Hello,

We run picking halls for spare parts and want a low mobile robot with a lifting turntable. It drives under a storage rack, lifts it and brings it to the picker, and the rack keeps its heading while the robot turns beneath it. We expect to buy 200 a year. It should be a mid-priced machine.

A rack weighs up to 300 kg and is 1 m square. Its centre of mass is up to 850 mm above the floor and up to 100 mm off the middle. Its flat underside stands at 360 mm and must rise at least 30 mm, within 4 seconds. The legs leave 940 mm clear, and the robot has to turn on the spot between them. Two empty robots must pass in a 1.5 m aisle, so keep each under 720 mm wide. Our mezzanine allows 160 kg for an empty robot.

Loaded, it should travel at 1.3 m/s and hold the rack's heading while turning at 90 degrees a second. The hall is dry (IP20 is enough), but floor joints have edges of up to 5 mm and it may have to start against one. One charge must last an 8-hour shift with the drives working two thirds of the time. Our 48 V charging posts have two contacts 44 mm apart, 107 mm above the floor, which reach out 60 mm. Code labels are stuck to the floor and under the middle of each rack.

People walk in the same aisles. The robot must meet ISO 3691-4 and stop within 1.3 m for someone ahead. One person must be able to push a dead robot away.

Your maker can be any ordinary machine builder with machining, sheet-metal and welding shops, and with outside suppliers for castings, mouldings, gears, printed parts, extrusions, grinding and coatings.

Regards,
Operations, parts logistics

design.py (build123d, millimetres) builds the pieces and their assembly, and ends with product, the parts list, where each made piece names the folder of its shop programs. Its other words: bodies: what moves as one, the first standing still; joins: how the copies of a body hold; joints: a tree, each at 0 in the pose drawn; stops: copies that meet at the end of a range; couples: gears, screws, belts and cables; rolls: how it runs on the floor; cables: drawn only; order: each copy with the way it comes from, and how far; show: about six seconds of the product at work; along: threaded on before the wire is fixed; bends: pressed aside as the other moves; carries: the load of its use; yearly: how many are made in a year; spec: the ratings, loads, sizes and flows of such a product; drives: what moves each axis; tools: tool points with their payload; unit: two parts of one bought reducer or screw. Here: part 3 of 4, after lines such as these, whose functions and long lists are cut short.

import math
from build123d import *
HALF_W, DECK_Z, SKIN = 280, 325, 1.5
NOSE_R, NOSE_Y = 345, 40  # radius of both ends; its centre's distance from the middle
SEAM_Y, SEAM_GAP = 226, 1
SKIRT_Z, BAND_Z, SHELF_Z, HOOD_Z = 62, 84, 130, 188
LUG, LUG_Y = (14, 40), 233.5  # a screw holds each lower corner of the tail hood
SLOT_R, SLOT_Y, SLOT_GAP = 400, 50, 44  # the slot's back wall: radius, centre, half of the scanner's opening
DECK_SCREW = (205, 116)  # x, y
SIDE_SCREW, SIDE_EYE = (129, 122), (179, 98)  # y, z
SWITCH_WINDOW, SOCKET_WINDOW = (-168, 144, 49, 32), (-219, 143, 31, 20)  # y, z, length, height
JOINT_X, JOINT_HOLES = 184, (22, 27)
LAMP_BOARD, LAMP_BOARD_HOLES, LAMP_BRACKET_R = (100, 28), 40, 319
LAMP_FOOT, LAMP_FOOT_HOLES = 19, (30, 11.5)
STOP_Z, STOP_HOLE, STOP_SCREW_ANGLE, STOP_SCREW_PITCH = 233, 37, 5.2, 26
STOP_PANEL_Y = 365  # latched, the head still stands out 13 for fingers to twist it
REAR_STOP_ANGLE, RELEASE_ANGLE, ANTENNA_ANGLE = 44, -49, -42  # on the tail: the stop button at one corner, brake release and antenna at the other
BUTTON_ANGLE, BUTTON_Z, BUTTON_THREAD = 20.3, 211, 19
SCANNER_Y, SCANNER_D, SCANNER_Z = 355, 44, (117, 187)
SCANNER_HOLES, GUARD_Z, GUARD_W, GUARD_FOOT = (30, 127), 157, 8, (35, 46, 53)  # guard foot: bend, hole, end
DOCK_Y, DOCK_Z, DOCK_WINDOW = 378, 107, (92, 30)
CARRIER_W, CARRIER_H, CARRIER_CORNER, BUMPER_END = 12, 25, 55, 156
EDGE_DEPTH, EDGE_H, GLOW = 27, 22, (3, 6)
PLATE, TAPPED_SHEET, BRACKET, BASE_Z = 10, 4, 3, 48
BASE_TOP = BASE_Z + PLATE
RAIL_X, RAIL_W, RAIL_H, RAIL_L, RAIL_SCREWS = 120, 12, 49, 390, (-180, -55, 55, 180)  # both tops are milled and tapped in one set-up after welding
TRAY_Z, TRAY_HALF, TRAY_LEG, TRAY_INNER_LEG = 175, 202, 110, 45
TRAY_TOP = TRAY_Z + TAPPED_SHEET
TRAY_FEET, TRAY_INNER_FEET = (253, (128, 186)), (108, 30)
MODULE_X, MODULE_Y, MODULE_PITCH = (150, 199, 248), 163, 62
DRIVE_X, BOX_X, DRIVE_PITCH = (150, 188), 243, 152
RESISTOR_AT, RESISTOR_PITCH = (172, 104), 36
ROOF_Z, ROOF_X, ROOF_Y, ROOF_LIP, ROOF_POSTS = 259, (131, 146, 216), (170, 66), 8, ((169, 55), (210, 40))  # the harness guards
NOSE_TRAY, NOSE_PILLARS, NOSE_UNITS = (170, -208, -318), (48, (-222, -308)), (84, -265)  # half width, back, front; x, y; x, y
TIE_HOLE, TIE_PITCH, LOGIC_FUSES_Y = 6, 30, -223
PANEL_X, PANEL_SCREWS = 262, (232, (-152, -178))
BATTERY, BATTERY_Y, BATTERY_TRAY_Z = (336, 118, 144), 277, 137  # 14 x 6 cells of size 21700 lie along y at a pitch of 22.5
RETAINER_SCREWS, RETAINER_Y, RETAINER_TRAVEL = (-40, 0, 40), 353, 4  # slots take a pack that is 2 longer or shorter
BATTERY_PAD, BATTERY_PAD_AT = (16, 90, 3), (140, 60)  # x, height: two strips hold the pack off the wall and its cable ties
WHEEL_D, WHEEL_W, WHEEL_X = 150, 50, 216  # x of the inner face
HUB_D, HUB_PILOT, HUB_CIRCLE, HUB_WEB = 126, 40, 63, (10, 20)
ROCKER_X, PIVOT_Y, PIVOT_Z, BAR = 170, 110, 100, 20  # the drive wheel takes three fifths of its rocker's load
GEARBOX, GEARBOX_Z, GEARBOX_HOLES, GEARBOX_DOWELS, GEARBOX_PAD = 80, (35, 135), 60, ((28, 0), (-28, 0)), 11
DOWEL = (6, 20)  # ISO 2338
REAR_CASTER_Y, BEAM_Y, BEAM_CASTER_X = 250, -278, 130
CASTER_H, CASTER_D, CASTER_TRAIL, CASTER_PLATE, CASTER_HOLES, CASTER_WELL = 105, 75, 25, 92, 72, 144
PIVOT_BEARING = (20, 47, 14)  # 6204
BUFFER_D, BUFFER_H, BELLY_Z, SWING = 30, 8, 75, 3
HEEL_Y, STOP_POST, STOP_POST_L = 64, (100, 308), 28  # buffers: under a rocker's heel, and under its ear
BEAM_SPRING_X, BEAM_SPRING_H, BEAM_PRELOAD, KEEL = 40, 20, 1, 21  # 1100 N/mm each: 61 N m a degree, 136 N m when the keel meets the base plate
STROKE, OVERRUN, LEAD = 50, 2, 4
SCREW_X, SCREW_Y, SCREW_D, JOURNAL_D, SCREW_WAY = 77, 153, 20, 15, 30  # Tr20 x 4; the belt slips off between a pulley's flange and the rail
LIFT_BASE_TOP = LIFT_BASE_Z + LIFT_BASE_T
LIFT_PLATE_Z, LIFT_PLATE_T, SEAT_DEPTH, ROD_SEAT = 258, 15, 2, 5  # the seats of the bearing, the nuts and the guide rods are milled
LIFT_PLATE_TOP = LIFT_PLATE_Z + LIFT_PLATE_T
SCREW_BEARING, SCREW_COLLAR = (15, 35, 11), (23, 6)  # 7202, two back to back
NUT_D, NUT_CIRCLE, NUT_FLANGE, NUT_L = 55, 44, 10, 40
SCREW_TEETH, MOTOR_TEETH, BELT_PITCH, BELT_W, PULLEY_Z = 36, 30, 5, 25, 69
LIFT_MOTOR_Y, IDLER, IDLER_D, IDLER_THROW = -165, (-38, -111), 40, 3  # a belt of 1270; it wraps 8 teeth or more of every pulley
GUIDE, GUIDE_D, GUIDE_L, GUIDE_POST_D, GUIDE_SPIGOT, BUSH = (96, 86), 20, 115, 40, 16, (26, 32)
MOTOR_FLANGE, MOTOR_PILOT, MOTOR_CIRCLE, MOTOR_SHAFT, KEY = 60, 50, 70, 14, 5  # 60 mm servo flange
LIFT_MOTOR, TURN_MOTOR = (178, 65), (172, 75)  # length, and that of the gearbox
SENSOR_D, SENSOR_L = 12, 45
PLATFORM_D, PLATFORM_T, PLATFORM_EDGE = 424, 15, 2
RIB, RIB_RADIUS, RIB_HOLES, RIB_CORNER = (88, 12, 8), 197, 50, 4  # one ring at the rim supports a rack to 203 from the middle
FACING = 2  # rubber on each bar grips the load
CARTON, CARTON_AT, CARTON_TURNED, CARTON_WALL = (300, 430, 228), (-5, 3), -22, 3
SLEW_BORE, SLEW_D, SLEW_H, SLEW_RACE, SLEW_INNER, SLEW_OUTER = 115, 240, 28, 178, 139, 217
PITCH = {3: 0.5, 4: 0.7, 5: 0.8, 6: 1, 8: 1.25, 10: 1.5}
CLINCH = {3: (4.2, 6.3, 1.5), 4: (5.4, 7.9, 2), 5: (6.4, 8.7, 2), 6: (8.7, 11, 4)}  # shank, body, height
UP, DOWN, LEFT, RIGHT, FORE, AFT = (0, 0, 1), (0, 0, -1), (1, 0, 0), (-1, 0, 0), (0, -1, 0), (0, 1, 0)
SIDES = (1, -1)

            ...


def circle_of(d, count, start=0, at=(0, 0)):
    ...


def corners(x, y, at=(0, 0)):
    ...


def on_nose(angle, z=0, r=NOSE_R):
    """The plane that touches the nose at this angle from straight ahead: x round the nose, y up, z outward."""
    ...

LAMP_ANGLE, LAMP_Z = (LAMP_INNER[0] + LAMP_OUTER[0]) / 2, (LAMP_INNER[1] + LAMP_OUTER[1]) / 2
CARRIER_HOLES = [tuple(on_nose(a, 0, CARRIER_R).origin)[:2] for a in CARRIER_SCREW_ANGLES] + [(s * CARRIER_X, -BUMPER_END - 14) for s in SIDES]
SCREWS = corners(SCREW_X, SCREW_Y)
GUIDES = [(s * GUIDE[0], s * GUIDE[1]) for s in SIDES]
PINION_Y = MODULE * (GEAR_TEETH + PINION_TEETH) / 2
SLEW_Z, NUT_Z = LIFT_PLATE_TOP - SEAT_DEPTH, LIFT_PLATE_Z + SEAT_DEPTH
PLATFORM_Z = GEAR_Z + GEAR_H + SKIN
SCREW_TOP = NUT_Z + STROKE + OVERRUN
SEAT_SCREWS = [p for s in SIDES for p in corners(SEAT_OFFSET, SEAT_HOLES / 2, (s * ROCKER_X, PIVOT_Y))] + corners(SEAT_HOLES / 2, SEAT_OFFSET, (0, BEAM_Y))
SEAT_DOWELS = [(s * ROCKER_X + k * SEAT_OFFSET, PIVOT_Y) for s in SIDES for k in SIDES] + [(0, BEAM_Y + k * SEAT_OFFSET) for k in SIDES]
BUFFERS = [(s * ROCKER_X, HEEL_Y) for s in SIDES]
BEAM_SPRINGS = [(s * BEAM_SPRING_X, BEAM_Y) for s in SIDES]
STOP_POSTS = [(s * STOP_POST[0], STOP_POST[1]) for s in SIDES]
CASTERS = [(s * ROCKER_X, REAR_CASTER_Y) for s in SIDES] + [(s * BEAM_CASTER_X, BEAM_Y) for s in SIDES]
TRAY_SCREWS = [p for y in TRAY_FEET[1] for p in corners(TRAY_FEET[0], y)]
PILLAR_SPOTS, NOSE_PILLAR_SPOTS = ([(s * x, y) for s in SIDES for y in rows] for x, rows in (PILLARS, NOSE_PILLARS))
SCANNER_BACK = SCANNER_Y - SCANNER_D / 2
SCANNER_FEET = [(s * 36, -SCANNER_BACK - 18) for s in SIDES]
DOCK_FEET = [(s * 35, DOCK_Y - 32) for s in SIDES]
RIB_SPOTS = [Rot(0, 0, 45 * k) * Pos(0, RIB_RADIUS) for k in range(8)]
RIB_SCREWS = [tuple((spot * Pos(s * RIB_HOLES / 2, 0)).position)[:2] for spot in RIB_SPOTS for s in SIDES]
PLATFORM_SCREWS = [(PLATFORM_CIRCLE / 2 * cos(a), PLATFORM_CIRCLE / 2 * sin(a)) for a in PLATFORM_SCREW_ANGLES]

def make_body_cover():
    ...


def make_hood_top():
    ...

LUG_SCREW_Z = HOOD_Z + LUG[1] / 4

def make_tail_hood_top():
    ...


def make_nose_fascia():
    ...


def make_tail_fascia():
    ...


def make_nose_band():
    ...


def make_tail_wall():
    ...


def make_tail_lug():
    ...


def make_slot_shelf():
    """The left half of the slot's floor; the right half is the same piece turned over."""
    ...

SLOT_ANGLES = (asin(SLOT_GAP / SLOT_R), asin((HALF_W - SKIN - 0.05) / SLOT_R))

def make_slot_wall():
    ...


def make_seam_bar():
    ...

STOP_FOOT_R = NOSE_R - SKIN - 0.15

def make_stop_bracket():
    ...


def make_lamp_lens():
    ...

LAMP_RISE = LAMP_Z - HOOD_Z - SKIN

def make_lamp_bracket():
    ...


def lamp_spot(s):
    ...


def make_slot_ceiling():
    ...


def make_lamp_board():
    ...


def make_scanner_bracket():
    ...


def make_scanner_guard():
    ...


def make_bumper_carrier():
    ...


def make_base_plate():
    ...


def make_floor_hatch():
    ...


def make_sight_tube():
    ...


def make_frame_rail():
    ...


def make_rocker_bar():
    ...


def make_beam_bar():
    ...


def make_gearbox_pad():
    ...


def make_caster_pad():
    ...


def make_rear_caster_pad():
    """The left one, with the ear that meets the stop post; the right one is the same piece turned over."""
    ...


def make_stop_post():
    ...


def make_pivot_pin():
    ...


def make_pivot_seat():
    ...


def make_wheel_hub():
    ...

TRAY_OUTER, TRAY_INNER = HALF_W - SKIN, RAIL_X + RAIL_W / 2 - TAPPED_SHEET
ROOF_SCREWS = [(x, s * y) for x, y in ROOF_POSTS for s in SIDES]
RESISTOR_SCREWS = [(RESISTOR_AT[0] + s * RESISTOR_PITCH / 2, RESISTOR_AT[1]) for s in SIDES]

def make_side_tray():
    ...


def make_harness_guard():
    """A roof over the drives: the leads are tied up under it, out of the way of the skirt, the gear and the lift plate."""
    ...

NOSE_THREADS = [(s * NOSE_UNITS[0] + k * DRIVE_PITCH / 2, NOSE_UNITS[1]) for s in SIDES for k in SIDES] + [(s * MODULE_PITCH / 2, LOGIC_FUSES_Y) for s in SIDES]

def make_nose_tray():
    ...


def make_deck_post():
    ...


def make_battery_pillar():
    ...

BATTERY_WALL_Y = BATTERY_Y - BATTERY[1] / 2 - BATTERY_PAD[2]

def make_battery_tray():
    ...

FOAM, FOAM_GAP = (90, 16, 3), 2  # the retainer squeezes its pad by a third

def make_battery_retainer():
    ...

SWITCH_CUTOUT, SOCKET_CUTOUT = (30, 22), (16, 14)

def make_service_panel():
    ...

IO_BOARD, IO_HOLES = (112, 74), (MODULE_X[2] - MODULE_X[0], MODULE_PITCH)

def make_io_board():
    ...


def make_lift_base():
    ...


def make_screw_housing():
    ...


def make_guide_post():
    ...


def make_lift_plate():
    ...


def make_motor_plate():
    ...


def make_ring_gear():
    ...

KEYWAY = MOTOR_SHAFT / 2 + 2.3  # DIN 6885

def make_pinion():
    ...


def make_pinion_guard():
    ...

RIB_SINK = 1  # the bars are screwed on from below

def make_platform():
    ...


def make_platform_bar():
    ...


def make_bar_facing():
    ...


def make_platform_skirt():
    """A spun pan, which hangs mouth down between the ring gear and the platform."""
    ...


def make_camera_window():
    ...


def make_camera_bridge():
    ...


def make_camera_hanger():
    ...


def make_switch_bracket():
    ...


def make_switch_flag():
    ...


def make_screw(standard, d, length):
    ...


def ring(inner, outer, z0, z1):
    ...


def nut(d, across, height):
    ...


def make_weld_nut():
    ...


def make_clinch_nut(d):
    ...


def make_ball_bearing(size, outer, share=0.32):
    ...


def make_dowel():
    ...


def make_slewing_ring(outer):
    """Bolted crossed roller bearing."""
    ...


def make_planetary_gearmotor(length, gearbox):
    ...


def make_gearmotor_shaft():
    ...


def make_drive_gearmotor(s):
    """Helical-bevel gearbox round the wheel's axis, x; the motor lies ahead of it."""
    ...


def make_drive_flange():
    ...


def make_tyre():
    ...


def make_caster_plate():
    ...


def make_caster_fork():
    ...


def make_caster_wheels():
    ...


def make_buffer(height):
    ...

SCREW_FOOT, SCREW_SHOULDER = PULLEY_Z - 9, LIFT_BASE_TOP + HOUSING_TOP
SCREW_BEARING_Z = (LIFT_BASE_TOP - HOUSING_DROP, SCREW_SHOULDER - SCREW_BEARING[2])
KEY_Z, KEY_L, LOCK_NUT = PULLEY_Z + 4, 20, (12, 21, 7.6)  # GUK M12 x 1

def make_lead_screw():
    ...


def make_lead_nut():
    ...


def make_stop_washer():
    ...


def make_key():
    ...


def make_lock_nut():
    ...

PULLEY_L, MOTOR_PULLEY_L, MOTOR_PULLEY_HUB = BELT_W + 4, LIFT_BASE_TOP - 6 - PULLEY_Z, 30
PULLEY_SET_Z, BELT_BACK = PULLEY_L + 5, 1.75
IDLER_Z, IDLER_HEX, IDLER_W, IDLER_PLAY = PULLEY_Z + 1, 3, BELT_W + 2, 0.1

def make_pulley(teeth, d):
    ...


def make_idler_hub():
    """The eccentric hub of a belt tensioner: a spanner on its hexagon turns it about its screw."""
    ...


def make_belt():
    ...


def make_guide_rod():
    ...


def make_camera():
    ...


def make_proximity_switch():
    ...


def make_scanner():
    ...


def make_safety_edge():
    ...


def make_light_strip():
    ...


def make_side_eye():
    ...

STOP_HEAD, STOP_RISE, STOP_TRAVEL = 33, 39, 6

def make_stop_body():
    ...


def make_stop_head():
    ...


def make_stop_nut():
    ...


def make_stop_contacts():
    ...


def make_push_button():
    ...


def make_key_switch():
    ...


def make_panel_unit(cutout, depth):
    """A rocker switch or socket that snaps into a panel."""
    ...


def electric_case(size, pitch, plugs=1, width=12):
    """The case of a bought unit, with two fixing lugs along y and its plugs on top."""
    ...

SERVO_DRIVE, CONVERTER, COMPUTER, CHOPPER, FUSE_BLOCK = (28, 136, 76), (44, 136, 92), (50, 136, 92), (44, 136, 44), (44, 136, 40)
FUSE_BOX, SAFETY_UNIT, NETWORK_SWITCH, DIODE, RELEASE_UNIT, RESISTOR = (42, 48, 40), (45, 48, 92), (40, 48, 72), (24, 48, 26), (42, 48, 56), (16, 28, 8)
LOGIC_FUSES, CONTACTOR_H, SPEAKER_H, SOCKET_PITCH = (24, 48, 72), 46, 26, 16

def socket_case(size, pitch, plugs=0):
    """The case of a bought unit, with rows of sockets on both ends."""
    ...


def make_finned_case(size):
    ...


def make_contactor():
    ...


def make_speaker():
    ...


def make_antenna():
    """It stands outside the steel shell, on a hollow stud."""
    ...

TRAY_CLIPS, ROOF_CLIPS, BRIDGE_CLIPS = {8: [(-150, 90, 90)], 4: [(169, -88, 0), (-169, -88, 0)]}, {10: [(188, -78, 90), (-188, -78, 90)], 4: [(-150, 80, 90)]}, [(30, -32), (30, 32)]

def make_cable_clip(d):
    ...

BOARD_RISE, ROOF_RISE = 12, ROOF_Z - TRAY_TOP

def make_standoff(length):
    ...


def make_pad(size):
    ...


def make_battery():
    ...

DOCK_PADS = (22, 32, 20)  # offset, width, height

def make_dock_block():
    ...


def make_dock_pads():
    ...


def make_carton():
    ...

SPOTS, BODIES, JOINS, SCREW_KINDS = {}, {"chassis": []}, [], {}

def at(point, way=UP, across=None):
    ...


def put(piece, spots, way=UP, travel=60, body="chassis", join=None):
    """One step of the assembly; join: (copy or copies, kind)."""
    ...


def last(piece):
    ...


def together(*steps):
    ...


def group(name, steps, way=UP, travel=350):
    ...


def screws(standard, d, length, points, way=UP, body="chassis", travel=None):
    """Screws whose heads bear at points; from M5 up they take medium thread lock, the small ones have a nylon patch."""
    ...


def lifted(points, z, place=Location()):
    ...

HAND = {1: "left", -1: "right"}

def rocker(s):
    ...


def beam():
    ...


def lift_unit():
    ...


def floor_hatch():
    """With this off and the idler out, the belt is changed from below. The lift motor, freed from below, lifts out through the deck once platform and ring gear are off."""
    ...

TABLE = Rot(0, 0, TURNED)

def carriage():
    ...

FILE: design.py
def side_tray(s):
    turn, inward = Rot(0, 0, 90 - 90 * s), (-s, 0, 0)
    steps = [put("Side tray", turn)]
    tray = last("Side tray")
    steps += [put("Weld nut M10", [at((s * (TRAY_OUTER - TAPPED_SHEET), k * SIDE_EYE[0], SIDE_EYE[1]), inward) for k in SIDES], inward, 20, join=(tray, "weld")),
              put("Clinch nut M6", [at((s * (TRAY_OUTER - TAPPED_SHEET), k * SIDE_SCREW[0], SIDE_SCREW[1]), inward) for k in SIDES], inward, 20, join=(tray, "press")),
              put("Clinch nut M6", [Pos(x, y, BASE_TOP + TAPPED_SHEET) for x, y in TRAY_SCREWS if s * x > 0], UP, 15, join=(tray, "press"))]
    posts = [(s * DECK_SCREW[0], k * DECK_SCREW[1]) for k in SIDES]
    steps += [put("Deck post", [Pos(x, y, TRAY_TOP) for x, y in posts], UP, 20), screws("ISO4762", 6, 16, lifted(posts, TRAY_Z), DOWN)]
    if s > 0:
        unit = lambda window: at((PANEL_X, *window[:2]), LEFT)
        panel = [put("Service panel", Location()), put("Main switch", unit(SWITCH_WINDOW), LEFT, 35, join=("Service panel-1", "snap")), put("Service socket", unit(SOCKET_WINDOW), LEFT, 35, join=("Service panel-1", "snap"))]
        steps += group("service panel", panel, FORE, 120) + [screws("ISO4762", 4, 6, lifted([(PANEL_SCREWS[0], y) for y in PANEL_SCREWS[1]], TRAY_Z - SKIN), DOWN)]
        modules = [("Drive fuse block", BOX_X, 0), ("Contactor", MODULE_X[0], MODULE_Y), ("Contactor", MODULE_X[1], MODULE_Y), ("Fuse box", MODULE_X[2], MODULE_Y)]
    else:
        modules = [("Navigation computer", BOX_X, 0), ("Speaker", MODULE_X[0], -MODULE_Y), ("Network switch", MODULE_X[1], -MODULE_Y), ("Safety controller", MODULE_X[2], -MODULE_Y),
                   ("Charge diode", MODULE_X[1], MODULE_Y), ("Brake release module", MODULE_X[2], MODULE_Y)]
    lugs = []
    if s > 0:
        steps.append(put("Precharge resistor", Pos(*RESISTOR_AT, TRAY_TOP) * Rot(0, 0, 90), UP, 160))
        lugs += RESISTOR_SCREWS
    for piece, x, y in [("Servo drive", x, 0) for x in DRIVE_X] + modules:
        steps.append(put(piece, Pos(s * x, y, TRAY_TOP) * turn, UP, 160))
        lugs += [(s * x, y + k * (MODULE_PITCH if y else DRIVE_PITCH) / 2) for k in SIDES]
    steps.append(screws("ISO4762", 4, 6, lifted(lugs, TRAY_TOP + 2)))
    steps += [put(f"Cable clip {d}", Pos(x, y, TRAY_TOP) * Rot(0, 0, a), UP, 160, join=(tray, "glue")) for d, spots in TRAY_CLIPS.items() for x, y, a in spots if s * x > 0]
    if s > 0:
        holes = corners(IO_HOLES[0] / 2, IO_HOLES[1] / 2, (MODULE_X[1], -MODULE_Y))
        steps += [put("Board standoff", [Pos(x, y, TRAY_TOP) for x, y in holes], UP, 15), put("IO board", Pos(MODULE_X[1], -MODULE_Y, TRAY_TOP + BOARD_RISE), UP, 150),
                  screws("ISO4762", 4, 6, lifted(holes, TRAY_TOP + BOARD_RISE + 1.6))]
    roof = [put("Harness guard", turn * Pos(0, 0, ROOF_Z))]
    roof += [put(f"Cable clip {d}", Pos(x, y, ROOF_Z) * Rot(180, 0, a), DOWN, 20, join=(last("Harness guard"), "glue")) for d, spots in ROOF_CLIPS.items() for x, y, a in spots if s * x > 0]
    steps += [put("Guard standoff", [turn * Pos(x, y, TRAY_TOP) * Rot(0, 0, 30) for x, y in ROOF_SCREWS], UP, 100), *group(f"{HAND[s]} guard", roof, UP, 80), screws("ISO7380", 4, 6, lifted(ROOF_SCREWS, ROOF_Z + SKIN, turn))]
    return group(f"{HAND[s]} tray", steps, UP, 300) + [screws("ISO4762", 6, 20, lifted([p for p in TRAY_SCREWS if s * p[0] > 0], BASE_Z), DOWN),
                                                       screws("ISO4762", 6, 12, lifted([(s * TRAY_INNER_FEET[0], k * TRAY_INNER_FEET[1]) for k in SIDES], LIFT_BASE_TOP + TAPPED_SHEET), travel=220)]


def power_pack():
    deck = BATTERY_TRAY_Z + BRACKET
    tray = [put("Battery tray", Pos(0, 0, BATTERY_TRAY_Z)), put("Clinch nut M5", [at((x, RETAINER_Y, BATTERY_TRAY_Z), DOWN) for x in RETAINER_SCREWS], DOWN, 10, join=("Battery tray-1", "press")),
            put("Battery pad", [at((s * BATTERY_PAD_AT[0], BATTERY_WALL_Y, BATTERY_TRAY_Z + BATTERY_PAD_AT[1]), AFT) for s in SIDES], AFT, 20, join=("Battery tray-1", "glue"))]
    retainer = [put("Battery retainer", Pos(0, 0, deck)),
                put("Foam pad", Pos(0, BATTERY_Y + BATTERY[1] / 2 - 13, deck + BATTERY[2] + FOAM_GAP - FOAM[2]), DOWN, 20, join=("Battery retainer-1", "glue"))]
    # the contacts come fitted in their block
    return [together(put("Dock contact block", Pos(0, 0, BASE_TOP), UP, 100), *[put(f"Dock {pole} contact", Pos(s * DOCK_PADS[0], DOCK_Y - 1.5, DOCK_Z), join=("Dock contact block-1", "press")) for s, pole in zip(SIDES, ("minus", "plus"))]), screws("ISO4762", 5, 12, lifted(DOCK_FEET, BASE_TOP + 5)),
            put("Battery pillar", [Pos(x, y, BASE_TOP) for x, y in PILLAR_SPOTS], UP, 100), screws("ISO4762", 6, 20, lifted(PILLAR_SPOTS, BASE_Z), DOWN),
            *group("battery tray", tray, UP, 200), screws("ISO7380", 6, 16, lifted(PILLAR_SPOTS, deck)),
            put("Battery", Pos(0, BATTERY_Y, deck), UP, 200), *group("retainer", retainer, UP, 160),
            screws("ISO4762", 5, 8, lifted([(x, RETAINER_Y) for x in RETAINER_SCREWS], deck + BRACKET))]


def nose_tray():
    top = BATTERY_TRAY_Z + TAPPED_SHEET  # it stands on the same pillars as the battery
    units = [put(piece, Pos(s * NOSE_UNITS[0], NOSE_UNITS[1], top) * Rot(0, 0, 90), UP, 100) for s, piece in zip(SIDES, ("Brake chopper", "Power converter"))]
    units.append(put("Logic fuse block", Pos(0, LOGIC_FUSES_Y, top) * Rot(0, 0, 90), UP, 100))
    return [put("Battery pillar", [Pos(x, y, BASE_TOP) for x, y in NOSE_PILLAR_SPOTS], UP, 100), screws("ISO4762", 6, 20, lifted(NOSE_PILLAR_SPOTS, BASE_Z), DOWN),
            *group("nose tray", [put("Nose tray", Pos(0, 0, BATTERY_TRAY_Z)), *units, screws("ISO4762", 4, 6, lifted(NOSE_THREADS, top + 2))], UP, 200), screws("ISO7380", 6, 16, lifted(NOSE_PILLAR_SPOTS, top))]


def scanner():
    steps = [put("Scanner bracket", Pos(0, 0, BASE_TOP)), put("Laser scanner", Pos(0, -SCANNER_Y, 0), FORE, 40),
             screws("ISO4762", 3, 8, [(s * SCANNER_HOLES[0] / 2, -SCANNER_BACK + BRACKET, SCANNER_HOLES[1]) for s in SIDES], AFT),
             put("Scanner guard", Pos(0, -SCANNER_Y, GUARD_Z), FORE, 60), screws("ISO7380", 3, 6, [(s * GUARD_FOOT[1], -SCANNER_BACK - SKIN, GUARD_Z) for s in SIDES], FORE)]
    return group("scanner", steps, UP, 150) + [screws("ISO4762", 5, 12, lifted(SCANNER_FEET, BASE_TOP + BRACKET))]


ENDS = ((Rot(0, 0, 0), FORE), (Rot(0, 0, 180), AFT))


def bumpers():
    steps = []
    for turn, way in ENDS:
        steps += [put("Bumper carrier", turn * Pos(0, 0, BASE_TOP), UP, 280),
                  screws("ISO10642", 4, 45, lifted(CARRIER_HOLES, BASE_TOP + CARRIER_H, turn)),  # their ends stand out under the base
                  put("Underglow strip", turn * Pos(0, 0, BASE_Z), way, 60, join=("Base plate-1", "glue")),
                  put("Safety edge", turn * Pos(0, 0, BASE_TOP + CARRIER_H - EDGE_H), way, 300, join=(last("Bumper carrier"), "glue"))]
    return steps


def joint_screws(row, ends=SIDES):
    return screws("wafer", 4, 6, [(k * JOINT_X + s * JOINT_HOLES[0] / 2, e * (SEAM_Y + row * JOINT_HOLES[1] / 2), DECK_Z) for e in ends for k in SIDES for s in SIDES])


def both_halves(z):
    return [Pos(0, 0, z), Pos(0, 0, z + SKIN) * Rot(0, 180, 0)]


def shell():
    cover, lug_x = "Body cover-1", HALF_W - SKIN - TAPPED_SHEET
    steps = [put("Body cover", Location()), put("Nose band", Location(), FORE, 60, join=(cover, "weld")), put("Tail wall", ENDS[1][0], AFT, 60, join=(cover, "weld")),
             put("Tail lug", [at((s * lug_x, LUG_Y, HOOD_Z), (s, 0, 0), (0, s, 0)) for s in SIDES], UP, 50, join=(cover, "weld")),
             put("Slot shelf", both_halves(SHELF_Z - SKIN), DOWN, 90, join=("Nose band-1", "weld")),
             *[put("Slot wall", Pos(0, SLOT_Y, SHELF_Z) * Rot(0, 0, s * sum(SLOT_ANGLES) / 2), UP, 220, join=([f"Slot shelf-{k}", cover], "weld")) for k, s in enumerate(SIDES, 1)],
             put("Seam bar", [turn * Pos(0, 0, DECK_Z - SKIN) for turn, _ in ENDS], DOWN, 20), joint_screws(-1)]
    steps = group("shell", steps, UP, 300) + [screws("wafer", 6, 12, lifted(corners(*DECK_SCREW), DECK_Z))]
    for s in SIDES:
        out = (s, 0, 0)
        steps += [screws("ISO4017", 6, 12, [(s * HALF_W, k * SIDE_SCREW[0], SIDE_SCREW[1]) for k in SIDES], out), put("Side eye", [at((s * HALF_W, k * SIDE_EYE[0], SIDE_EYE[1]), out, UP) for k in SIDES], out, 20)]
    return steps


def stop_button(end, turn):
    """A stop button on its bracket behind a fascia, 20 behind the tip of the safety edge; turn leads there from the middle of the nose."""
    facing = lambda plane: Plane(turn * plane.location)
    rows = [(0, STOP_Z + k * STOP_SCREW_PITCH / 2) for k in SIDES]
    panel = facing(on_nose(0, STOP_Z, STOP_PANEL_Y - NOSE_Y))
    place, out, back = panel.location, tuple(panel.z_dir), tuple(-panel.z_dir)
    steps = [put("Stop bracket", turn * Pos(0, 0, STOP_Z))]
    for foot in (facing(on_nose(s * STOP_SCREW_ANGLE, 0, STOP_FOOT_R - SKIN)) for s in SIDES):
        steps.append(put("Clinch nut M4", [at(p, tuple(-foot.z_dir), UP) for p in lifted(rows, 0, foot.location)], tuple(-foot.z_dir), 10, join=(last("Stop bracket"), "press")))
    steps += [together(put("Emergency stop body", place, out, 30), put("Emergency stop head", place, body=f"{end} stop head")),
              put("Emergency stop nut", place * Pos(0, 0, -SKIN - 6), back, 25), put("Emergency stop contacts", place, back, 25)]
    skins = [facing(on_nose(s * STOP_SCREW_ANGLE)) for s in SIDES]
    return group(f"{end} stop button", steps, back, 180) + [screws("ISO7380", 4, 6, lifted(rows, 0, skin.location), skin.z_dir) for skin in skins]

def nose_hood():
    fascia = "Nose fascia-1"
    steps = [put("Nose fascia", Location()), put("Slot ceiling", both_halves(HOOD_Z), DOWN, 20, join=(fascia, "weld")), put("Hood top", Location(), UP, 150, join=(fascia, "weld"))]
    for s in SIDES:
        out, inward = (tuple(k * on_nose(s * LAMP_ANGLE).z_dir) for k in SIDES)
        spot = lamp_spot(s)
        posts = [(k * LAMP_BOARD_HOLES / 2, 0) for k in SIDES]
        feet = [(k * LAMP_FOOT_HOLES[0] / 2, -LAMP_FOOT_HOLES[1]) for k in SIDES]
        face = spot * at((0, 0, LAMP_RISE), FORE)
        lamp = [put("Lamp bracket", spot), put("Clinch nut M3", [spot * Pos(x, y, SKIN) for x, y in feet], UP, 10, join=(last("Lamp bracket"), "press")),
                put("Clinch standoff M3", [face * Pos(x, y) for x, y in posts], inward, 15, join=(last("Lamp bracket"), "press")),
                put("Lamp board", face * Pos(0, 0, 8), out, 20), screws("ISO7380", 3, 6, lifted(posts, 9.6, face), out)]
        steps += [put("Lamp lens", Pos(0, -NOSE_Y, LAMP_Z) * Rot(0, 0, s * LAMP_ANGLE), inward, 150, join=(fascia, "glue")), *group(f"{HAND[s]} lamp", lamp, inward, 150), screws("ISO7380", 3, 6, lifted(feet, -SKIN, spot), DOWN)]
        seat = on_nose(s * BUTTON_ANGLE, BUTTON_Z)
        steps += [put("Reset button" if s > 0 else "Start button", seat.location, tuple(seat.z_dir), 40), put("Button nut", seat.location * Pos(0, 0, -SKIN - 3.25), tuple(-seat.z_dir), 40)]
    return group("nose hood", steps + stop_button("front", Location()), UP, 160) + [joint_screws(1, (-1,))]


REAR_STOP = ENDS[1][0] * Pos(0, -NOSE_Y) * Rot(0, 0, REAR_STOP_ANGLE) * Pos(0, NOSE_Y)


def tail_hood():
    steps = [put("Tail fascia", ENDS[1][0]), put("Tail hood top", ENDS[1][0], UP, 150, join=("Tail fascia-1", "weld")), *stop_button("rear", REAR_STOP)]
    for piece, angle in (("Brake release switch", RELEASE_ANGLE), ("Antenna", ANTENNA_ANGLE)):
        seat = Plane(ENDS[1][0] * on_nose(angle, STOP_Z).location)
        steps += [put(piece, seat.location, tuple(seat.z_dir), 40), put("Button nut", seat.location * Pos(0, 0, -SKIN - 3.25), tuple(-seat.z_dir), 40)]
    return group("tail hood", steps, AFT, 220) + [joint_screws(1, (1,))] + [screws("ISO7380", 4, 6, [(s * HALF_W, LUG_Y, LUG_SCREW_Z)], (s, 0, 0)) for s in SIDES]


def platform():
    top = PLATFORM_Z + PLATFORM_T
    steps = [put("Platform", TABLE * Pos(0, 0, PLATFORM_Z), body="turntable"), put("Platform bar", [TABLE * Pos(0, 0, top) * spot for spot in RIB_SPOTS], UP, 20, "turntable"),
             screws("ISO10642", 3, 20, lifted(RIB_SCREWS, PLATFORM_Z + RIB_SINK, TABLE), DOWN, "turntable")]
    steps += [put("Bar facing", TABLE * Pos(0, 0, top + RIB[2]) * spot, UP, 20, "turntable", (f"Platform bar-{k}", "glue")) for k, spot in enumerate(RIB_SPOTS, 1)]
    steps = [put("Platform skirt", TABLE * Pos(0, 0, PLATFORM_Z - SKIN) * Rot(180, 0, 0), UP, 70, "turntable")] + group("platform", steps, UP, 40) + [screws("ISO10642", 6, 25, lifted(PLATFORM_SCREWS, top, TABLE), UP, "turntable")]
    return steps + [put("Carton", Rot(0, 0, CARTON_TURNED) * Pos(*CARTON_AT, top + RIB[2] + FACING), UP, 40, "turntable", ([f"Bar facing-{k}" for k in (1, 2, 4, 5, 6, 8)], "rests"))]


# Welded groups are coated before anything is screwed or glued to them, and each lead is plugged in as its unit goes in; the order lists neither
ORDER = [{"put": put("Base plate", Pos(0, 0, BASE_Z))["put"]}, put("Frame rail", [Pos(s * RAIL_X, 0, BASE_TOP) for s in SIDES], join=("Base plate-1", "weld")),
         put("Rubber buffer", [Pos(x, y, BASE_TOP) for x, y in BUFFERS], UP, 70), put("Beam spring", [Pos(x, y, BASE_TOP) for x, y in BEAM_SPRINGS], UP, 70),
         put("Dowel pin", [Pos(x, y, BASE_Z) for x, y in SEAT_DOWELS], UP, 70, join=("Base plate-1", "press")),
         put("Stop post", [Pos(x, y, BASE_TOP) for x, y in STOP_POSTS], UP, 70), screws("ISO4762", 8, 25, lifted(STOP_POSTS, BASE_Z), DOWN), put("Rubber buffer", [Pos(x, y, BASE_TOP + STOP_POST_L) for x, y in STOP_POSTS], UP, 40),
         *rocker(1), *rocker(-1), *beam(), screws("ISO4762", 8, 25, lifted(SEAT_SCREWS, BASE_Z), DOWN),
         *lift_unit(), *floor_hatch(), *side_tray(1), *side_tray(-1), *carriage(), *power_pack(), *nose_tray(), *scanner(), *bumpers(), *shell(), *nose_hood(), *tail_hood(), *platform()]


def copies(piece, shape=None):
    shape = shape or make_screw(*SCREW_KINDS[piece])
    return [spot * shape for spot in SPOTS[piece]]


if __name__ == "__main__":
    assembly = Compound(children=[
        *copies("Base plate", make_base_plate()),  # Base plate
        *copies("Frame rail", make_frame_rail()),  # Frame rail
        *copies("Rubber buffer", make_buffer(BUFFER_H)),  # Rubber buffer
        *copies("Beam spring", make_buffer(BEAM_SPRING_H)),  # Beam spring
        *copies("Dowel pin", make_dowel()),  # Dowel pin
        *copies("Stop post", make_stop_post()),  # Stop post
        *copies("Floor hatch", make_floor_hatch()),  # Floor hatch
        *copies("Sight tube", make_sight_tube()),  # Sight tube
        *copies("Camera window", make_camera_window()),  # Camera window
        *copies("Rocker bar", make_rocker_bar()),  # Rocker bar
        *copies("Gearbox pad", make_gearbox_pad()),  # Gearbox pad
        *copies("Caster pad", make_caster_pad()),  # Caster pad
        *copies("Rear caster pad", make_rear_caster_pad()),  # Rear caster pad
        *copies("Pivot pin", make_pivot_pin()),  # Pivot pin
        *copies("Pivot seat", make_pivot_seat()),  # Pivot seat
        *copies("Pivot bearing outer ring", make_ball_bearing(PIVOT_BEARING, True)),  # Pivot bearing outer ring
        *copies("Pivot bearing inner ring", make_ball_bearing(PIVOT_BEARING, False)),  # Pivot bearing inner ring
        *copies("Caster plate", make_caster_plate()),  # Caster plate
        *copies("Caster fork", make_caster_fork()),  # Caster fork
        *copies("Caster wheels", make_caster_wheels()),  # Caster wheels
        *copies("Left drive gearmotor", make_drive_gearmotor(1)),  # Left drive gearmotor
        *copies("Drive output flange", make_drive_flange()),  # Drive output flange
        *copies("Wheel hub", make_wheel_hub()),  # Wheel hub
        *copies("Tyre", make_tyre()),  # Tyre
        *copies("Right drive gearmotor", make_drive_gearmotor(-1)),  # Right drive gearmotor
        *copies("Beam bar", make_beam_bar()),  # Beam bar
        *copies("Lift base", make_lift_base()),  # Lift base
        *copies("Guide post", make_guide_post()),  # Guide post
        *copies("Guide bush", ring(GUIDE_D + 0.08, BUSH[0] + 0.04, 0, BUSH[1])),  # Guide bush
        *copies("Clamping washer", ring(8.4, 23, 0, 4)),  # Clamping washer
        *copies("Screw housing", make_screw_housing()),  # Screw housing
        *copies("Screw bearing outer ring", make_ball_bearing(SCREW_BEARING, True, 0.45)),  # Screw bearing outer ring
        *copies("Screw bearing inner ring", make_ball_bearing(SCREW_BEARING, False, 0.45)),  # Screw bearing inner ring
        *copies("Lead screw", make_lead_screw()),  # Lead screw
        *copies("Lead nut", make_lead_nut()),  # Lead nut
        *copies("Spacer sleeve", ring(JOURNAL_D + 0.1, 20, 0, SCREW_BEARING_Z[0] - PULLEY_Z - PULLEY_L)),  # Spacer sleeve
        *copies("Parallel key", make_key()),  # Parallel key
        *copies("Screw pulley", make_pulley(SCREW_TEETH, JOURNAL_D)),  # Screw pulley
        *copies("Lock nut", make_lock_nut()),  # Lock nut
        *copies("Lift gearmotor", make_planetary_gearmotor(*LIFT_MOTOR)),  # Lift gearmotor
        *copies("Lift gearmotor shaft", make_gearmotor_shaft()),  # Lift gearmotor shaft
        *copies("Motor pulley", make_pulley(MOTOR_TEETH, MOTOR_SHAFT)),  # Motor pulley
        *copies("Timing belt", make_belt()),  # Timing belt
        *copies("Idler hub", make_idler_hub()),  # Idler hub
        *copies("Idler roller", ring(20.1, IDLER_D, IDLER_PLAY, IDLER_PLAY + IDLER_W)),  # Idler roller
        *copies("Camera bridge", make_camera_bridge()),  # Camera bridge
        *copies("Camera hanger", make_camera_hanger()),  # Camera hanger
        *copies("Code camera", make_camera()),  # Code camera
        *copies("Switch bracket", make_switch_bracket()),  # Switch bracket
        *copies("Proximity switch", make_proximity_switch()),  # Proximity switch
        *copies("Switch nut", nut(SENSOR_D, 17, 4)),  # Switch nut
        *copies("Side tray", make_side_tray()),  # Side tray
        *copies("Weld nut M10", make_weld_nut()),  # Weld nut M10
        *copies("Clinch nut M6", make_clinch_nut(6)),  # Clinch nut M6
        *copies("Deck post", make_deck_post()),  # Deck post
        *copies("Service panel", make_service_panel()),  # Service panel
        *copies("Main switch", make_panel_unit(SWITCH_CUTOUT, 24)),  # Main switch
        *copies("Service socket", make_panel_unit(SOCKET_CUTOUT, 26)),  # Service socket
        *copies("Servo drive", make_finned_case(SERVO_DRIVE)),  # Servo drive
        *copies("Power converter", make_finned_case(CONVERTER)),  # Power converter
        *copies("Contactor", make_contactor()),  # Contactor
        *copies("Fuse box", electric_case(FUSE_BOX, MODULE_PITCH, 2, 36)),  # Fuse box
        *copies("Drive fuse block", socket_case(FUSE_BLOCK, DRIVE_PITCH, 4)),  # Drive fuse block
        *copies("Logic fuse block", socket_case(LOGIC_FUSES, MODULE_PITCH)),  # Logic fuse block
        *copies("Precharge resistor", electric_case(RESISTOR, RESISTOR_PITCH, 2, 8)),  # Precharge resistor
        *copies("Brake chopper", make_finned_case(CHOPPER)),  # Brake chopper
        *copies("Brake release module", socket_case(RELEASE_UNIT, MODULE_PITCH)),  # Brake release module
        *copies("Nose tray", make_nose_tray()),  # Nose tray
        *copies("Harness guard", make_harness_guard()),  # Harness guard
        *copies("Guard standoff", make_standoff(ROOF_RISE)),  # Guard standoff
        *copies("Cable clip 10", make_cable_clip(10)),  # Cable clip 10
        *copies("Cable clip 8", make_cable_clip(8)),  # Cable clip 8
        *copies("Cable clip 4", make_cable_clip(4)),  # Cable clip 4
        *copies("Board standoff", make_standoff(BOARD_RISE)),  # Board standoff
        *copies("IO board", make_io_board()),  # IO board
        *copies("Navigation computer", make_finned_case(COMPUTER)),  # Navigation computer
        *copies("Safety controller", socket_case(SAFETY_UNIT, MODULE_PITCH)),  # Safety controller
        *copies("Network switch", socket_case(NETWORK_SWITCH, MODULE_PITCH)),  # Network switch
        *copies("Speaker", make_speaker()),  # Speaker
        *copies("Antenna", make_antenna()),  # Antenna
        *copies("Charge diode", electric_case(DIODE, MODULE_PITCH, 2)),  # Charge diode
        *copies("Motor plate", make_motor_plate()),  # Motor plate
        *copies("Turn gearmotor", make_planetary_gearmotor(*TURN_MOTOR)),  # Turn gearmotor
        *copies("Turn gearmotor shaft", make_gearmotor_shaft()),  # Turn gearmotor shaft
        *copies("Pinion", make_pinion()),  # Pinion
        *copies("Lift plate", make_lift_plate()),  # Lift plate
        *copies("Guide rod", make_guide_rod()),  # Guide rod
        *copies("Switch flag", make_switch_flag()),  # Switch flag
        *copies("Slewing bearing outer ring", make_slewing_ring(True)),  # Slewing bearing outer ring
        *copies("Slewing bearing inner ring", make_slewing_ring(False)),  # Slewing bearing inner ring
        *copies("Pinion guard", make_pinion_guard()),  # Pinion guard
        *copies("Stop washer", make_stop_washer()),  # Stop washer
        *copies("Ring gear", make_ring_gear()),  # Ring gear
        *copies("Battery tray", make_battery_tray()),  # Battery tray
        *copies("Clinch nut M5", make_clinch_nut(5)),  # Clinch nut M5
        *copies("Battery retainer", make_battery_retainer()),  # Battery retainer
        *copies("Foam pad", make_pad(FOAM)),  # Foam pad
        *copies("Battery pad", make_pad(BATTERY_PAD)),  # Battery pad
        *copies("Dock contact block", make_dock_block()),  # Dock contact block
        *copies("Dock minus contact", make_dock_pads()),  # Dock minus contact
        *copies("Dock plus contact", make_dock_pads()),  # Dock plus contact
        *copies("Battery pillar", make_battery_pillar()),  # Battery pillar
        *copies("Battery", make_battery()),  # Battery
        *copies("Scanner bracket", make_scanner_bracket()),  # Scanner bracket
        *copies("Laser scanner", make_scanner()),  # Laser scanner
        *copies("Scanner guard", make_scanner_guard()),  # Scanner guard
        *copies("Bumper carrier", make_bumper_carrier()),  # Bumper carrier
        *copies("Underglow strip", make_light_strip()),  # Underglow strip
        *copies("Safety edge", make_safety_edge()),  # Safety edge
        *copies("Body cover", make_body_cover()),  # Body cover
        *copies("Nose band", make_nose_band()),  # Nose band
        *copies("Tail wall", make_tail_wall()),  # Tail wall
        *copies("Tail lug", make_tail_lug()),  # Tail lug
        *copies("Slot shelf", make_slot_shelf()),  # Slot shelf
        *copies("Slot wall", make_slot_wall()),  # Slot wall
        *copies("Seam bar", make_seam_bar()),  # Seam bar
        *copies("Side eye", make_side_eye()),  # Side eye
        *copies("Nose fascia", make_nose_fascia()),  # Nose fascia
        *copies("Slot ceiling", make_slot_ceiling()),  # Slot ceiling
        *copies("Hood top", make_hood_top()),  # Hood top
        *copies("Tail hood top", make_tail_hood_top()),  # Tail hood top
        *copies("Lamp bracket", make_lamp_bracket()),  # Lamp bracket
        *copies("Clinch nut M3", make_clinch_nut(3)),  # Clinch nut M3
        *copies("Clinch standoff M3", ring(3, CLINCH[3][0], 0, 8)),  # Clinch standoff M3
        *copies("Lamp board", make_lamp_board()),  # Lamp board
        *copies("Lamp lens", make_lamp_lens()),  # Lamp lens
        *copies("Reset button", make_push_button()),  # Reset button
        *copies("Button nut", nut(BUTTON_THREAD, 22, 3)),  # Button nut
        *copies("Start button", make_push_button()),  # Start button
        *copies("Stop bracket", make_stop_bracket()),  # Stop bracket
        *copies("Clinch nut M4", make_clinch_nut(4)),  # Clinch nut M4
        *copies("Emergency stop body", make_stop_body()),  # Emergency stop body
        *copies("Emergency stop head", make_stop_head()),  # Emergency stop head
        *copies("Emergency stop nut", make_stop_nut()),  # Emergency stop nut
        *copies("Emergency stop contacts", make_stop_contacts()),  # Emergency stop contacts
        *copies("Tail fascia", make_tail_fascia()),  # Tail fascia
        *copies("Brake release switch", make_key_switch()),  # Brake release switch
        *copies("Platform skirt", make_platform_skirt()),  # Platform skirt
        *copies("Platform", make_platform()),  # Platform
        *copies("Platform bar", make_platform_bar()),  # Platform bar
        *copies("Bar facing", make_bar_facing()),  # Bar facing
        *copies("Carton", make_carton()),  # Carton
        *copies("Button screw M3x6, nylon patch"),  # Button screw M3x6, nylon patch
        *copies("Button screw M4x6, nylon patch"),  # Button screw M4x6, nylon patch
        *copies("Button screw M6x16, thread lock"),  # Button screw M6x16, thread lock
        *copies("Cap screw M3x8, nylon patch"),  # Cap screw M3x8, nylon patch
        *copies("Cap screw M4x10, nylon patch"),  # Cap screw M4x10, nylon patch
        *copies("Cap screw M4x6, nylon patch"),  # Cap screw M4x6, nylon patch
        *copies("Cap screw M4x8, nylon patch"),  # Cap screw M4x8, nylon patch
        *copies("Cap screw M5x12, thread lock"),  # Cap screw M5x12, thread lock
        *copies("Cap screw M5x16, thread lock"),  # Cap screw M5x16, thread lock
        *copies("Cap screw M5x20, thread lock"),  # Cap screw M5x20, thread lock
        *copies("Cap screw M5x25, thread lock"),  # Cap screw M5x25, thread lock
        *copies("Cap screw M5x8, thread lock"),  # Cap screw M5x8, thread lock
        *copies("Cap screw M6x12, thread lock"),  # Cap screw M6x12, thread lock
        *copies("Cap screw M6x16, thread lock"),  # Cap screw M6x16, thread lock
        *copies("Cap screw M6x20, thread lock"),  # Cap screw M6x20, thread lock
        *copies("Cap screw M8x16, thread lock"),  # Cap screw M8x16, thread lock
        *copies("Cap screw M8x20, thread lock"),  # Cap screw M8x20, thread lock
        *copies("Cap screw M8x25, thread lock"),  # Cap screw M8x25, thread lock
        *copies("Cap screw M8x30, thread lock"),  # Cap screw M8x30, thread lock
        *copies("Cap screw M8x50, thread lock"),  # Cap screw M8x50, thread lock
        *copies("Countersunk screw M3x20, nylon patch"),  # Countersunk screw M3x20, nylon patch
        *copies("Countersunk screw M4x45, nylon patch"),  # Countersunk screw M4x45, nylon patch
        *copies("Countersunk screw M6x16, thread lock"),  # Countersunk screw M6x16, thread lock
        *copies("Countersunk screw M6x25, thread lock"),  # Countersunk screw M6x25, thread lock
        *copies("Hexagon screw M6x12, thread lock"),  # Hexagon screw M6x12, thread lock
        *copies("Set screw M5x6, thread lock"),  # Set screw M5x6, thread lock
        *copies("Wafer screw M4x6, nylon patch"),  # Wafer screw M4x6, nylon patch
        *copies("Wafer screw M6x12, thread lock"),  # Wafer screw M6x12, thread lock
    ])


def made(folder, material, finish):
    return {"folder": folder, "material": material, "finish": finish}


def bought(name, material, finish, grams, threads=(), **more):
    return {"bought": name, "material": material, "finish": finish, "grams": grams, **({"threads": list(threads)} if threads else {}), **more}


def thread(d, start, end, male=False, pitch=None):
    return {"male": male, "d": d, "pitch": pitch or PITCH[d], "from": list(start), "to": list(end)}


def tapped(d, spots, z0, z1):
    return [thread(d, (x, y, z0), (x, y, z1)) for x, y in spots]


YELLOW, BLACK, ZINC, ANODISED = "#f6a800 paint", "black paint", "zinc steel", "anodised aluminium"
DC01, S235, S355, C45, ALU = "steel DC01", "mild steel S235", "structural steel S355", "steel C45", "aluminium 6061-T6"
DRIVE_UNIT = "servo gearmotor 48 V 400 W with helical-bevel gearbox 16:1, 18 N m at its output flange, safety encoder 2500 lines, holding brake"
LIFT_UNIT = "servo gearmotor 48 V 400 W with planetary gearbox 10:1, 12 N m at its shaft, encoder 2500 lines, holding brake"
TURN_UNIT = "servo gearmotor 48 V 200 W with planetary gearbox 20:1, 11.5 N m at its shaft, encoder 2500 lines, holding brake"
CASTER = "twin-wheel swivel caster 75, polyurethane, plate 92 x 92, 250 kg"
LEAD_SET = "whirled lead screw Tr20x4 with collar 23 and flanged bronze nut, ends machined"
SLEWING = "bolted crossed roller bearing 115 x 240 x 28, static 135 kN"
STOP = "emergency stop button 22 mm, 33 mm head, twist release, 2 NC"
ANGULAR = "sealed angular contact ball bearing 7202 B, 15 x 35 x 11"
TENSIONER = "eccentric belt tensioner, plain roller 40 x 27 on sealed ball bearings, throw 3"
DOCK = "dock charging contact block, 2 poles, 60 V 30 A"
GEARBOX_THREADS = tapped(8, corners(GEARBOX_HOLES / 2, GEARBOX_HOLES / 2), GEARBOX_Z[1] - WHEEL_D / 2, GEARBOX_Z[1] - WHEEL_D / 2 - 18)
FLANGE_THREADS = tapped(5, circle_of(MOTOR_CIRCLE, 4, 45), 0, -12)
BUTTON_THREADS = [thread(BUTTON_THREAD, (0, 0, -14), (0, 0, -0.5), True, 1)]

PIECES = {
    **{name: made(name.lower().replace(" ", "_"), *rest) for name, rest in {
        "Body cover": (DC01, YELLOW), "Hood top": (DC01, YELLOW), "Nose fascia": (DC01, YELLOW), "Tail fascia": (DC01, YELLOW), "Nose band": (DC01, YELLOW), "Tail wall": (DC01, YELLOW),
        "Tail lug": (S235, YELLOW), "Slot shelf": (DC01, YELLOW), "Slot ceiling": (DC01, YELLOW), "Slot wall": (DC01, YELLOW), "Scanner guard": (DC01, YELLOW), "Scanner bracket": (S235, BLACK),
        "Seam bar": (S235, ZINC), "Stop bracket": (DC01, BLACK), "Lamp bracket": (DC01, ZINC), "Service panel": (DC01, BLACK), "Lamp lens": ("acrylic", "#fffbe6 plastic"),
        "Bumper carrier": ("aluminium 5052-H32", "#e4e2e6 paint"), "Base plate": (S235, BLACK), "Frame rail": (S235, BLACK),
        "Rocker bar": (S355, ZINC), "Beam bar": (S355, ZINC), "Gearbox pad": (S235, ZINC), "Caster pad": (S235, ZINC), "Rear caster pad": (S235, ZINC), "Stop post": (ALU, ANODISED), "Pivot pin": (C45, "blackened steel"), "Pivot seat": (ALU, ANODISED),
        "Wheel hub": (C45, "blackened steel"), "Side tray": (S235, ZINC), "Deck post": (ALU, ANODISED), "Battery pillar": (ALU, ANODISED), "Battery tray": (S235, ZINC), "Battery retainer": (S235, ZINC),
        "Lift base": (S235, ZINC), "Screw housing": (ALU, ANODISED), "Guide post": (ALU, ANODISED), "Lift plate": (S235, ZINC), "Motor plate": (S235, ZINC),
        "Ring gear": (C45, "blackened steel"), "Pinion": (C45, "blackened steel"), "Pinion guard": (DC01, ZINC), "Platform": (ALU, "#f3ede0 paint"), "Platform bar": ("PA6", "#f3ede0 plastic"),
        "Bar facing": ("rubber NBR", "#f3ede0 rubber"), "Platform skirt": ("aluminium 5052-H32", "#f3ede0 paint"), "Harness guard": (DC01, ZINC), "Nose tray": (S235, ZINC), "Floor hatch": (DC01, BLACK),
        "Camera window": ("acrylic", "clear"), "Camera bridge": (S235, ZINC), "Switch bracket": (S235, ZINC), "Switch flag": (S235, ZINC), "IO board": ("FR4", "green"), "Lamp board": ("FR4", "white"),
        "Sight tube": (S235, BLACK), "Camera hanger": (S235, ZINC), "Tail hood top": (DC01, YELLOW)}.items()},
    **{name: {"bought": f"{standard} M{d}x{length}", "finish": ZINC} for name, (standard, d, length) in SCREW_KINDS.items() if standard != "wafer"},
    **{name: bought(f"wafer-head socket screw M{d}x{length}", "steel", ZINC, round(0.11 * d * d - 0.8, 1), [thread(d, (0, 0, -length), (0, 0, 0), True)])
       for name, (standard, d, length) in SCREW_KINDS.items() if standard == "wafer"},
    **{f"Clinch nut M{d}": {"bought": f"CLINCH M{d}"} for d in CLINCH},
    "Clinch standoff M3": {"bought": "STANDOFF M3x8"},
    "Pivot bearing outer ring": {"bought": "BEARING 6204"}, "Pivot bearing inner ring": {"bought": "BEARING 6204"},
    "Screw bearing outer ring": bought(ANGULAR, "bearing steel", "ground steel", 28), "Screw bearing inner ring": bought(ANGULAR, "bearing steel", "ground steel", 18),
    "Dowel pin": {"bought": f"ISO2338 {DOWEL[0]}x{DOWEL[1]}"},
    "Slewing bearing outer ring": bought(SLEWING, "bearing steel", "ground steel", 3971),
    "Slewing bearing inner ring": bought(SLEWING, "bearing steel", "ground steel", 2829, tapped(8, circle_of(SLEW_INNER, 12), SLEW_H, 0)),
    "Left drive gearmotor": bought(DRIVE_UNIT, "aluminium", "dark grey paint", 3900, GEARBOX_THREADS),
    "Right drive gearmotor": bought(DRIVE_UNIT, "aluminium", "dark grey paint", 3900, GEARBOX_THREADS),
    "Drive output flange": bought(DRIVE_UNIT, "steel", "ground steel", 900, tapped(8, circle_of(HUB_CIRCLE, 6), 0, -14)),
    "Lift gearmotor": bought(LIFT_UNIT, "aluminium", "dark grey paint", 2500, FLANGE_THREADS), "Lift gearmotor shaft": bought(LIFT_UNIT, "steel", "ground steel", 90),
    "Turn gearmotor": bought(TURN_UNIT, "aluminium", "dark grey paint", 2300, FLANGE_THREADS), "Turn gearmotor shaft": bought(TURN_UNIT, "steel", "ground steel", 90),
    "Tyre": bought("cast polyurethane tyre for bonding, 150 x 50, bore 126, 93 Shore A, 450 kg", "polyurethane", "#4a4046 rubber", 480),
    "Caster plate": bought(CASTER, "steel", ZINC, 560), "Caster fork": bought(CASTER, "steel", ZINC, 420), "Caster wheels": bought(CASTER, "polyurethane", "#c8243c plastic", 380),
    "Rubber buffer": bought("polyurethane buffer 30 x 8, 90 Shore A, stud M8", "polyurethane", "black rubber", 18, [thread(8, (0, 0, 0), (0, 0, -PLATE), True)]),
    "Beam spring": bought("polyurethane rubber spring 30 x 20, 90 Shore A, 1100 N/mm, with end plates and stud M8", "polyurethane rubber", "black rubber", 36, [thread(8, (0, 0, 0), (0, 0, -PLATE), True)]),
    "Lead screw": bought(LEAD_SET, "steel", "ground steel", 450, [thread(LOCK_NUT[0], (0, 0, SCREW_FOOT), (0, 0, PULLEY_Z + 1), True, 1), thread(6, (0, 0, SCREW_TOP), (0, 0, SCREW_TOP - 16))]),
    "Lead nut": bought(LEAD_SET, "bronze", "bronze", 280, tapped(5, circle_of(NUT_CIRCLE, 4, 45), 0, -NUT_FLANGE)),
    "Lock nut": bought("slotted lock nut GUK M12x1 with nylon insert", "steel", ZINC, 11, [thread(LOCK_NUT[0], (0, 0, 0), (0, 0, LOCK_NUT[2]), pitch=1)]),
    "Spacer sleeve": bought("ground spacer ring 15 x 20 x 10", "steel", "ground steel", 11), "Parallel key": bought("parallel key DIN 6885 B, 5 x 5 x 20", "steel", "ground steel", 4),
    "Stop washer": bought("shaft end washer 26 x 4, countersunk for M6", "steel", ZINC, 15), "Clamping washer": bought("hardened washer DIN 6340 M8, 8.4 x 23 x 4", "hardened steel", "blackened steel", 11),
    "Screw pulley": bought("timing pulley 5MGT, 36 teeth, 25 mm belt, bore 15, keyway", "aluminium", ANODISED, 175),
    "Motor pulley": bought("timing pulley 5MGT, 30 teeth, 25 mm belt, bore 14, keyway", "aluminium", ANODISED, 140, [thread(5, (MOTOR_PULLEY_HUB / 2, 0, PULLEY_SET_Z), (KEYWAY, 0, PULLEY_SET_Z))]),
    "Timing belt": bought("timing belt 5MGT, 5 mm pitch, 25 wide, endless, 1270 long, 254 teeth", "rubber", "black rubber", 130, flexible=True),
    "Idler hub": bought(TENSIONER, "steel", ZINC, 110), "Idler roller": bought(TENSIONER, "steel", ZINC, 160),
    "Guide rod": bought("hardened and ground shaft 20 h6 x 115, one end tapped M8", "hardened shaft steel", "chrome", 275, [thread(8, (0, 0, 0), (0, 0, -20))]),
    "Guide bush": bought("sintered bronze bush 20 x 26 x 32", "sintered bronze", "bronze", 46),
    "Code camera": bought("code-reading camera with ring light, IP65, 4 W, Power over Ethernet IEEE 802.3af", "aluminium", "black paint", 160),
    "Proximity switch": bought("inductive proximity switch M12x1, 4 mm, PNP, 24 V", "brass", "nickel", 28, [thread(SENSOR_D, (0, 0, 6 - SENSOR_L), (0, 0, 0), True, 1)]),
    "Switch nut": bought("thin nut M12x1", "brass", "nickel", 4, [thread(SENSOR_D, (0, 0, 0), (0, 0, 4), pitch=1)]),
    "Laser scanner": bought("2D laser scanner, 10 m, 24 V 4 W, Ethernet and field outputs", "PC", "#3a3640 plastic", 130, [thread(3, (s * SCANNER_HOLES[0] / 2, SCANNER_D / 2, SCANNER_HOLES[1]), (s * SCANNER_HOLES[0] / 2, SCANNER_D / 2 - 8, SCANNER_HOLES[1])) for s in SIDES]),
    "Safety edge": bought("pressure-sensitive safety edge 22 x 27, self-adhesive, with end caps, 8.2 kOhm", "rubber EPDM", "#25262e rubber", 420),
    "Underglow strip": bought("LED strip 24 V 4 W, violet, 6 wide, self-adhesive", "silicone", "#6a30ff plastic", 16),
    "Side eye": bought("swivel ring screw M10", "stainless steel 304", "chrome", 38, [thread(10, (0, 0, -14), (0, 0, 0), True)]),  # a lashing point that also holds the cover; to hoist the robot, M10 hoist rings go into the same four nuts
    "Weld nut M10": bought("hexagon weld nut DIN 929 M10", "steel", ZINC, 9, [thread(10, (0, 0, -1.2), (0, 0, 6.8))]),
    "Emergency stop body": bought(STOP, "PA6", "black plastic", 14, [thread(22, (0, 0, -13), (0, 0, -0.5), True, 1.5)]), "Emergency stop head": bought(STOP, "PA6", "#b5333c plastic", 9),
    "Emergency stop nut": bought(STOP, "PA6", "grey plastic", 4, [thread(22, (0, 0, 0), (0, 0, 6), pitch=1.5)]), "Emergency stop contacts": bought(STOP, "PA6", "grey plastic", 28),
    "Reset button": bought("flat push button 19 mm, red, 1 NO, 24 V 2 A", "aluminium", "#a02a30 paint", 16, BUTTON_THREADS),
    "Start button": bought("flat push button 19 mm, black, 1 NO, 24 V 2 A", "aluminium", BLACK, 16, BUTTON_THREADS),
    "Brake release switch": bought("key switch 19 mm, spring return (hold to run), 1 NO and 1 NC, 24 V 2 A", "brass", "nickel", 38, BUTTON_THREADS),
    "Button nut": bought("panel nut M19x1", "brass", "nickel", 3, [thread(BUTTON_THREAD, (0, 0, 0), (0, 0, 3), pitch=1)]),
    "Main switch": bought("rocker switch 30 x 22, 2 poles, 60 V DC 10 A, snap-in", "PA6", "white plastic", 14), "Service socket": bought("RJ45 panel socket, snap-in", "PA6", "grey plastic", 9),
    "Battery": bought("lithium-ion battery 48 V 30 Ah, 14S6P of 21700 NMC cells, with protection board, thermistor, fuse and CAN", "steel", "#24508c paint", 9500),
    "Foam pad": bought("self-adhesive EPDM foam strip 16 x 3", "foam", "black rubber", 1), "Battery pad": bought("self-adhesive solid EPDM strip 16 x 3, 70 Shore A", "rubber EPDM", "black rubber", 5),
    "Dock contact block": bought(DOCK, "PA6-GF30", "black plastic", 190), **{f"Dock {pole} contact": bought(DOCK, "copper", "copper", 29) for pole in ("plus", "minus")},
    "Servo drive": bought("servo drive 48 V, 10 A, 30 A peak, CANopen, brake output, safe torque off, quick-stop input, encoder feed-through", "aluminium", "black paint", 340),
    "Power converter": bought("DC converter 48 V to 24 V 150 W", "aluminium", ANODISED, 620),
    "Navigation computer": bought("fanless navigation computer 24 V 25 W with inertial sensor, CAN, Ethernet and fleet link", "aluminium", "dark grey paint", 850),
    "Safety controller": bought("two-channel safety controller 24 V 5 W, with two encoder inputs for safe speed, direction and stop ramp, and 2 A outputs", "PA6", "#e8c010 plastic", 240),
    "Network switch": bought("Ethernet switch, 5 ports, 24 V 3 W, four with Power over Ethernet IEEE 802.3af from its own booster", "aluminium", "grey paint", 200),
    "Logic fuse block": bought("electronic fuse block 24 V with minus bar, six ways: 3 A, 2 x 2 A, 3 x 1 A", "PA6", "grey plastic", 90),
    "Contactor": bought("DC contactor 60 V 100 A with mirror contact, coil 24 V with suppressor", "PA6", "black plastic", 190),
    "Fuse box": bought("fuse and distribution box 80 V: 63 A drives, 30 A charge, 5 A logic", "PA6", "grey plastic", 120),
    "Drive fuse block": bought("fuse block 80 V 100 A with minus bar, five ways of 20 A slow", "PA6", "grey plastic", 210),
    "Precharge resistor": bought("aluminium-clad resistor 22 Ohm 25 W", "aluminium", ANODISED, 16),
    "Brake chopper": bought("brake chopper 62 V 15 A with resistor of 4.7 Ohm, 2 kJ a stop", "aluminium", ANODISED, 420),
    "Brake release module": bought("brake release module 24 V, two diode-coupled outputs of 1 A with suppressors", "PA6", "grey plastic", 70),
    "Charge diode": bought("ideal-diode module 80 V 50 A", "aluminium", "black paint", 70),
    "Antenna": bought("wireless LAN puck antenna 2.4 and 5 GHz, panel mount M19", "ABS", "black plastic", 40, BUTTON_THREADS),
    **{f"Cable clip {d}": bought(f"self-adhesive stand-off cable clip for {d} mm", "PA6", "black plastic", 1) for d in (4, 8, 10)},
    "Speaker": bought("signal speaker 24 V 3 W with tone generator", "ABS", "black plastic", 55),
    **{name: bought(f"hexagon standoff M4 x {length}, male-female", "brass", "nickel", grams, [thread(4, (0, 0, -6), (0, 0, 0), True), thread(4, (0, 0, length), (0, 0, length - 8))])
       for name, length, grams in (("Board standoff", BOARD_RISE, 4), ("Guard standoff", ROOF_RISE, 28))},
    "Carton": bought("corrugated carton 430 x 300 x 228", "card", "#d2b08c paint", 600, prop=True),
}


def hinge(name, on, point, axis, **more):
    return {"name": name, "type": "hinge", "on": on, "moves": name, "at": list(point), "axis": list(axis), **more}


CASTER_NAMES = [f"{HAND[s]} {end} caster" for end in ("rear", "front") for s in SIDES]
CASTER_CARRIERS = ["left rocker", "right rocker", "beam", "beam"]

JOINTS = [
    # Rockers and beam are passive: the floor sets them, and on a level one they stay at 0.
    *[hinge(f"{HAND[s]} rocker", "chassis", (s * ROCKER_X, PIVOT_Y, PIVOT_Z), LEFT, range=[-SWING, SWING], holds_by="load") for s in SIDES],
    hinge("beam", "chassis", (0, BEAM_Y, PIVOT_Z), AFT, range=[-SWING, SWING], holds_by="load"),
    *[hinge(f"{HAND[s]} wheel", f"{HAND[s]} rocker", (s * (WHEEL_X + WHEEL_W / 2), 0, WHEEL_D / 2), LEFT) for s in SIDES],
    *[hinge(name + " swivel", carrier, (x, y, CASTER_H - 14), UP) for name, carrier, (x, y) in zip(CASTER_NAMES, CASTER_CARRIERS, CASTERS)],
    *[hinge(name, name + " swivel", (x, y + CASTER_TRAIL, CASTER_D / 2), LEFT) for name, (x, y) in zip(CASTER_NAMES, CASTERS)],
    {"name": "lift", "type": "slide", "on": "chassis", "moves": "lift", "at": [*GUIDES[0], LIFT_PLATE_Z - 20], "axis": UP, "range": [-OVERRUN, STROKE + OVERRUN]},
    *[hinge(f"lift screw {k}", "chassis", (x, y, LIFT_BASE_TOP), UP) for k, (x, y) in enumerate(SCREWS, 1)],
    hinge("lift motor", "chassis", (0, LIFT_MOTOR_Y, LIFT_BASE_TOP), UP),
    hinge("idler", "chassis", (*IDLER, IDLER_Z + BELT_W / 2), UP),
    hinge("turntable", "lift", (0, 0, SLEW_Z + SLEW_H / 2), UP),
    hinge("pinion", "lift", (0, PINION_Y, LIFT_PLATE_TOP), UP),
    *[{"name": name, "type": "slide", "on": "chassis", "moves": name, "at": list((spot * Pos(0, 0, 10)).position), "axis": list(Plane(spot).z_dir), "range": [-STOP_TRAVEL, 0],
       "holds_by": [f"Emergency stop body-{k}", f"Emergency stop head-{k}"]} for k, (name, spot) in enumerate(zip(("front stop head", "rear stop head"), SPOTS["Emergency stop body"]), 1)],
]


def cable(d, finish, *points):
    """A lead along straight runs, bent to a little over three diameters; a point on a moving body names it."""
    spots, bodies = [Vector(*p[:3]) for p in points], [p[3] if len(p) > 3 else "chassis" for p in points]
    ways = [(b - a).normalized() for a, b in zip(spots, spots[1:])]
    through = [(bodies[0], spots[0], ways[0])]
    for body, corner, a, b in zip(bodies[1:], spots[1:], ways, ways[1:]):
        reach = 3.2 * d * tan(a.get_angle(b) / 2)
        through += [(body, corner - a * reach, a), (body, corner + b * reach, b)]
    through.append((bodies[-1], spots[-1], ways[-1]))
    return {"d": d, "finish": finish, "through": [[body, [round(v, 2) for v in p], [round(v, 4) for v in way]] for body, p, way in through]}


PLUS, MINUS, SUPPLY, MOTOR, SIGNAL, DATA, SAFETY = "red rubber", "black rubber", "brown rubber", "orange rubber", "grey rubber", "blue rubber", "black rubber"
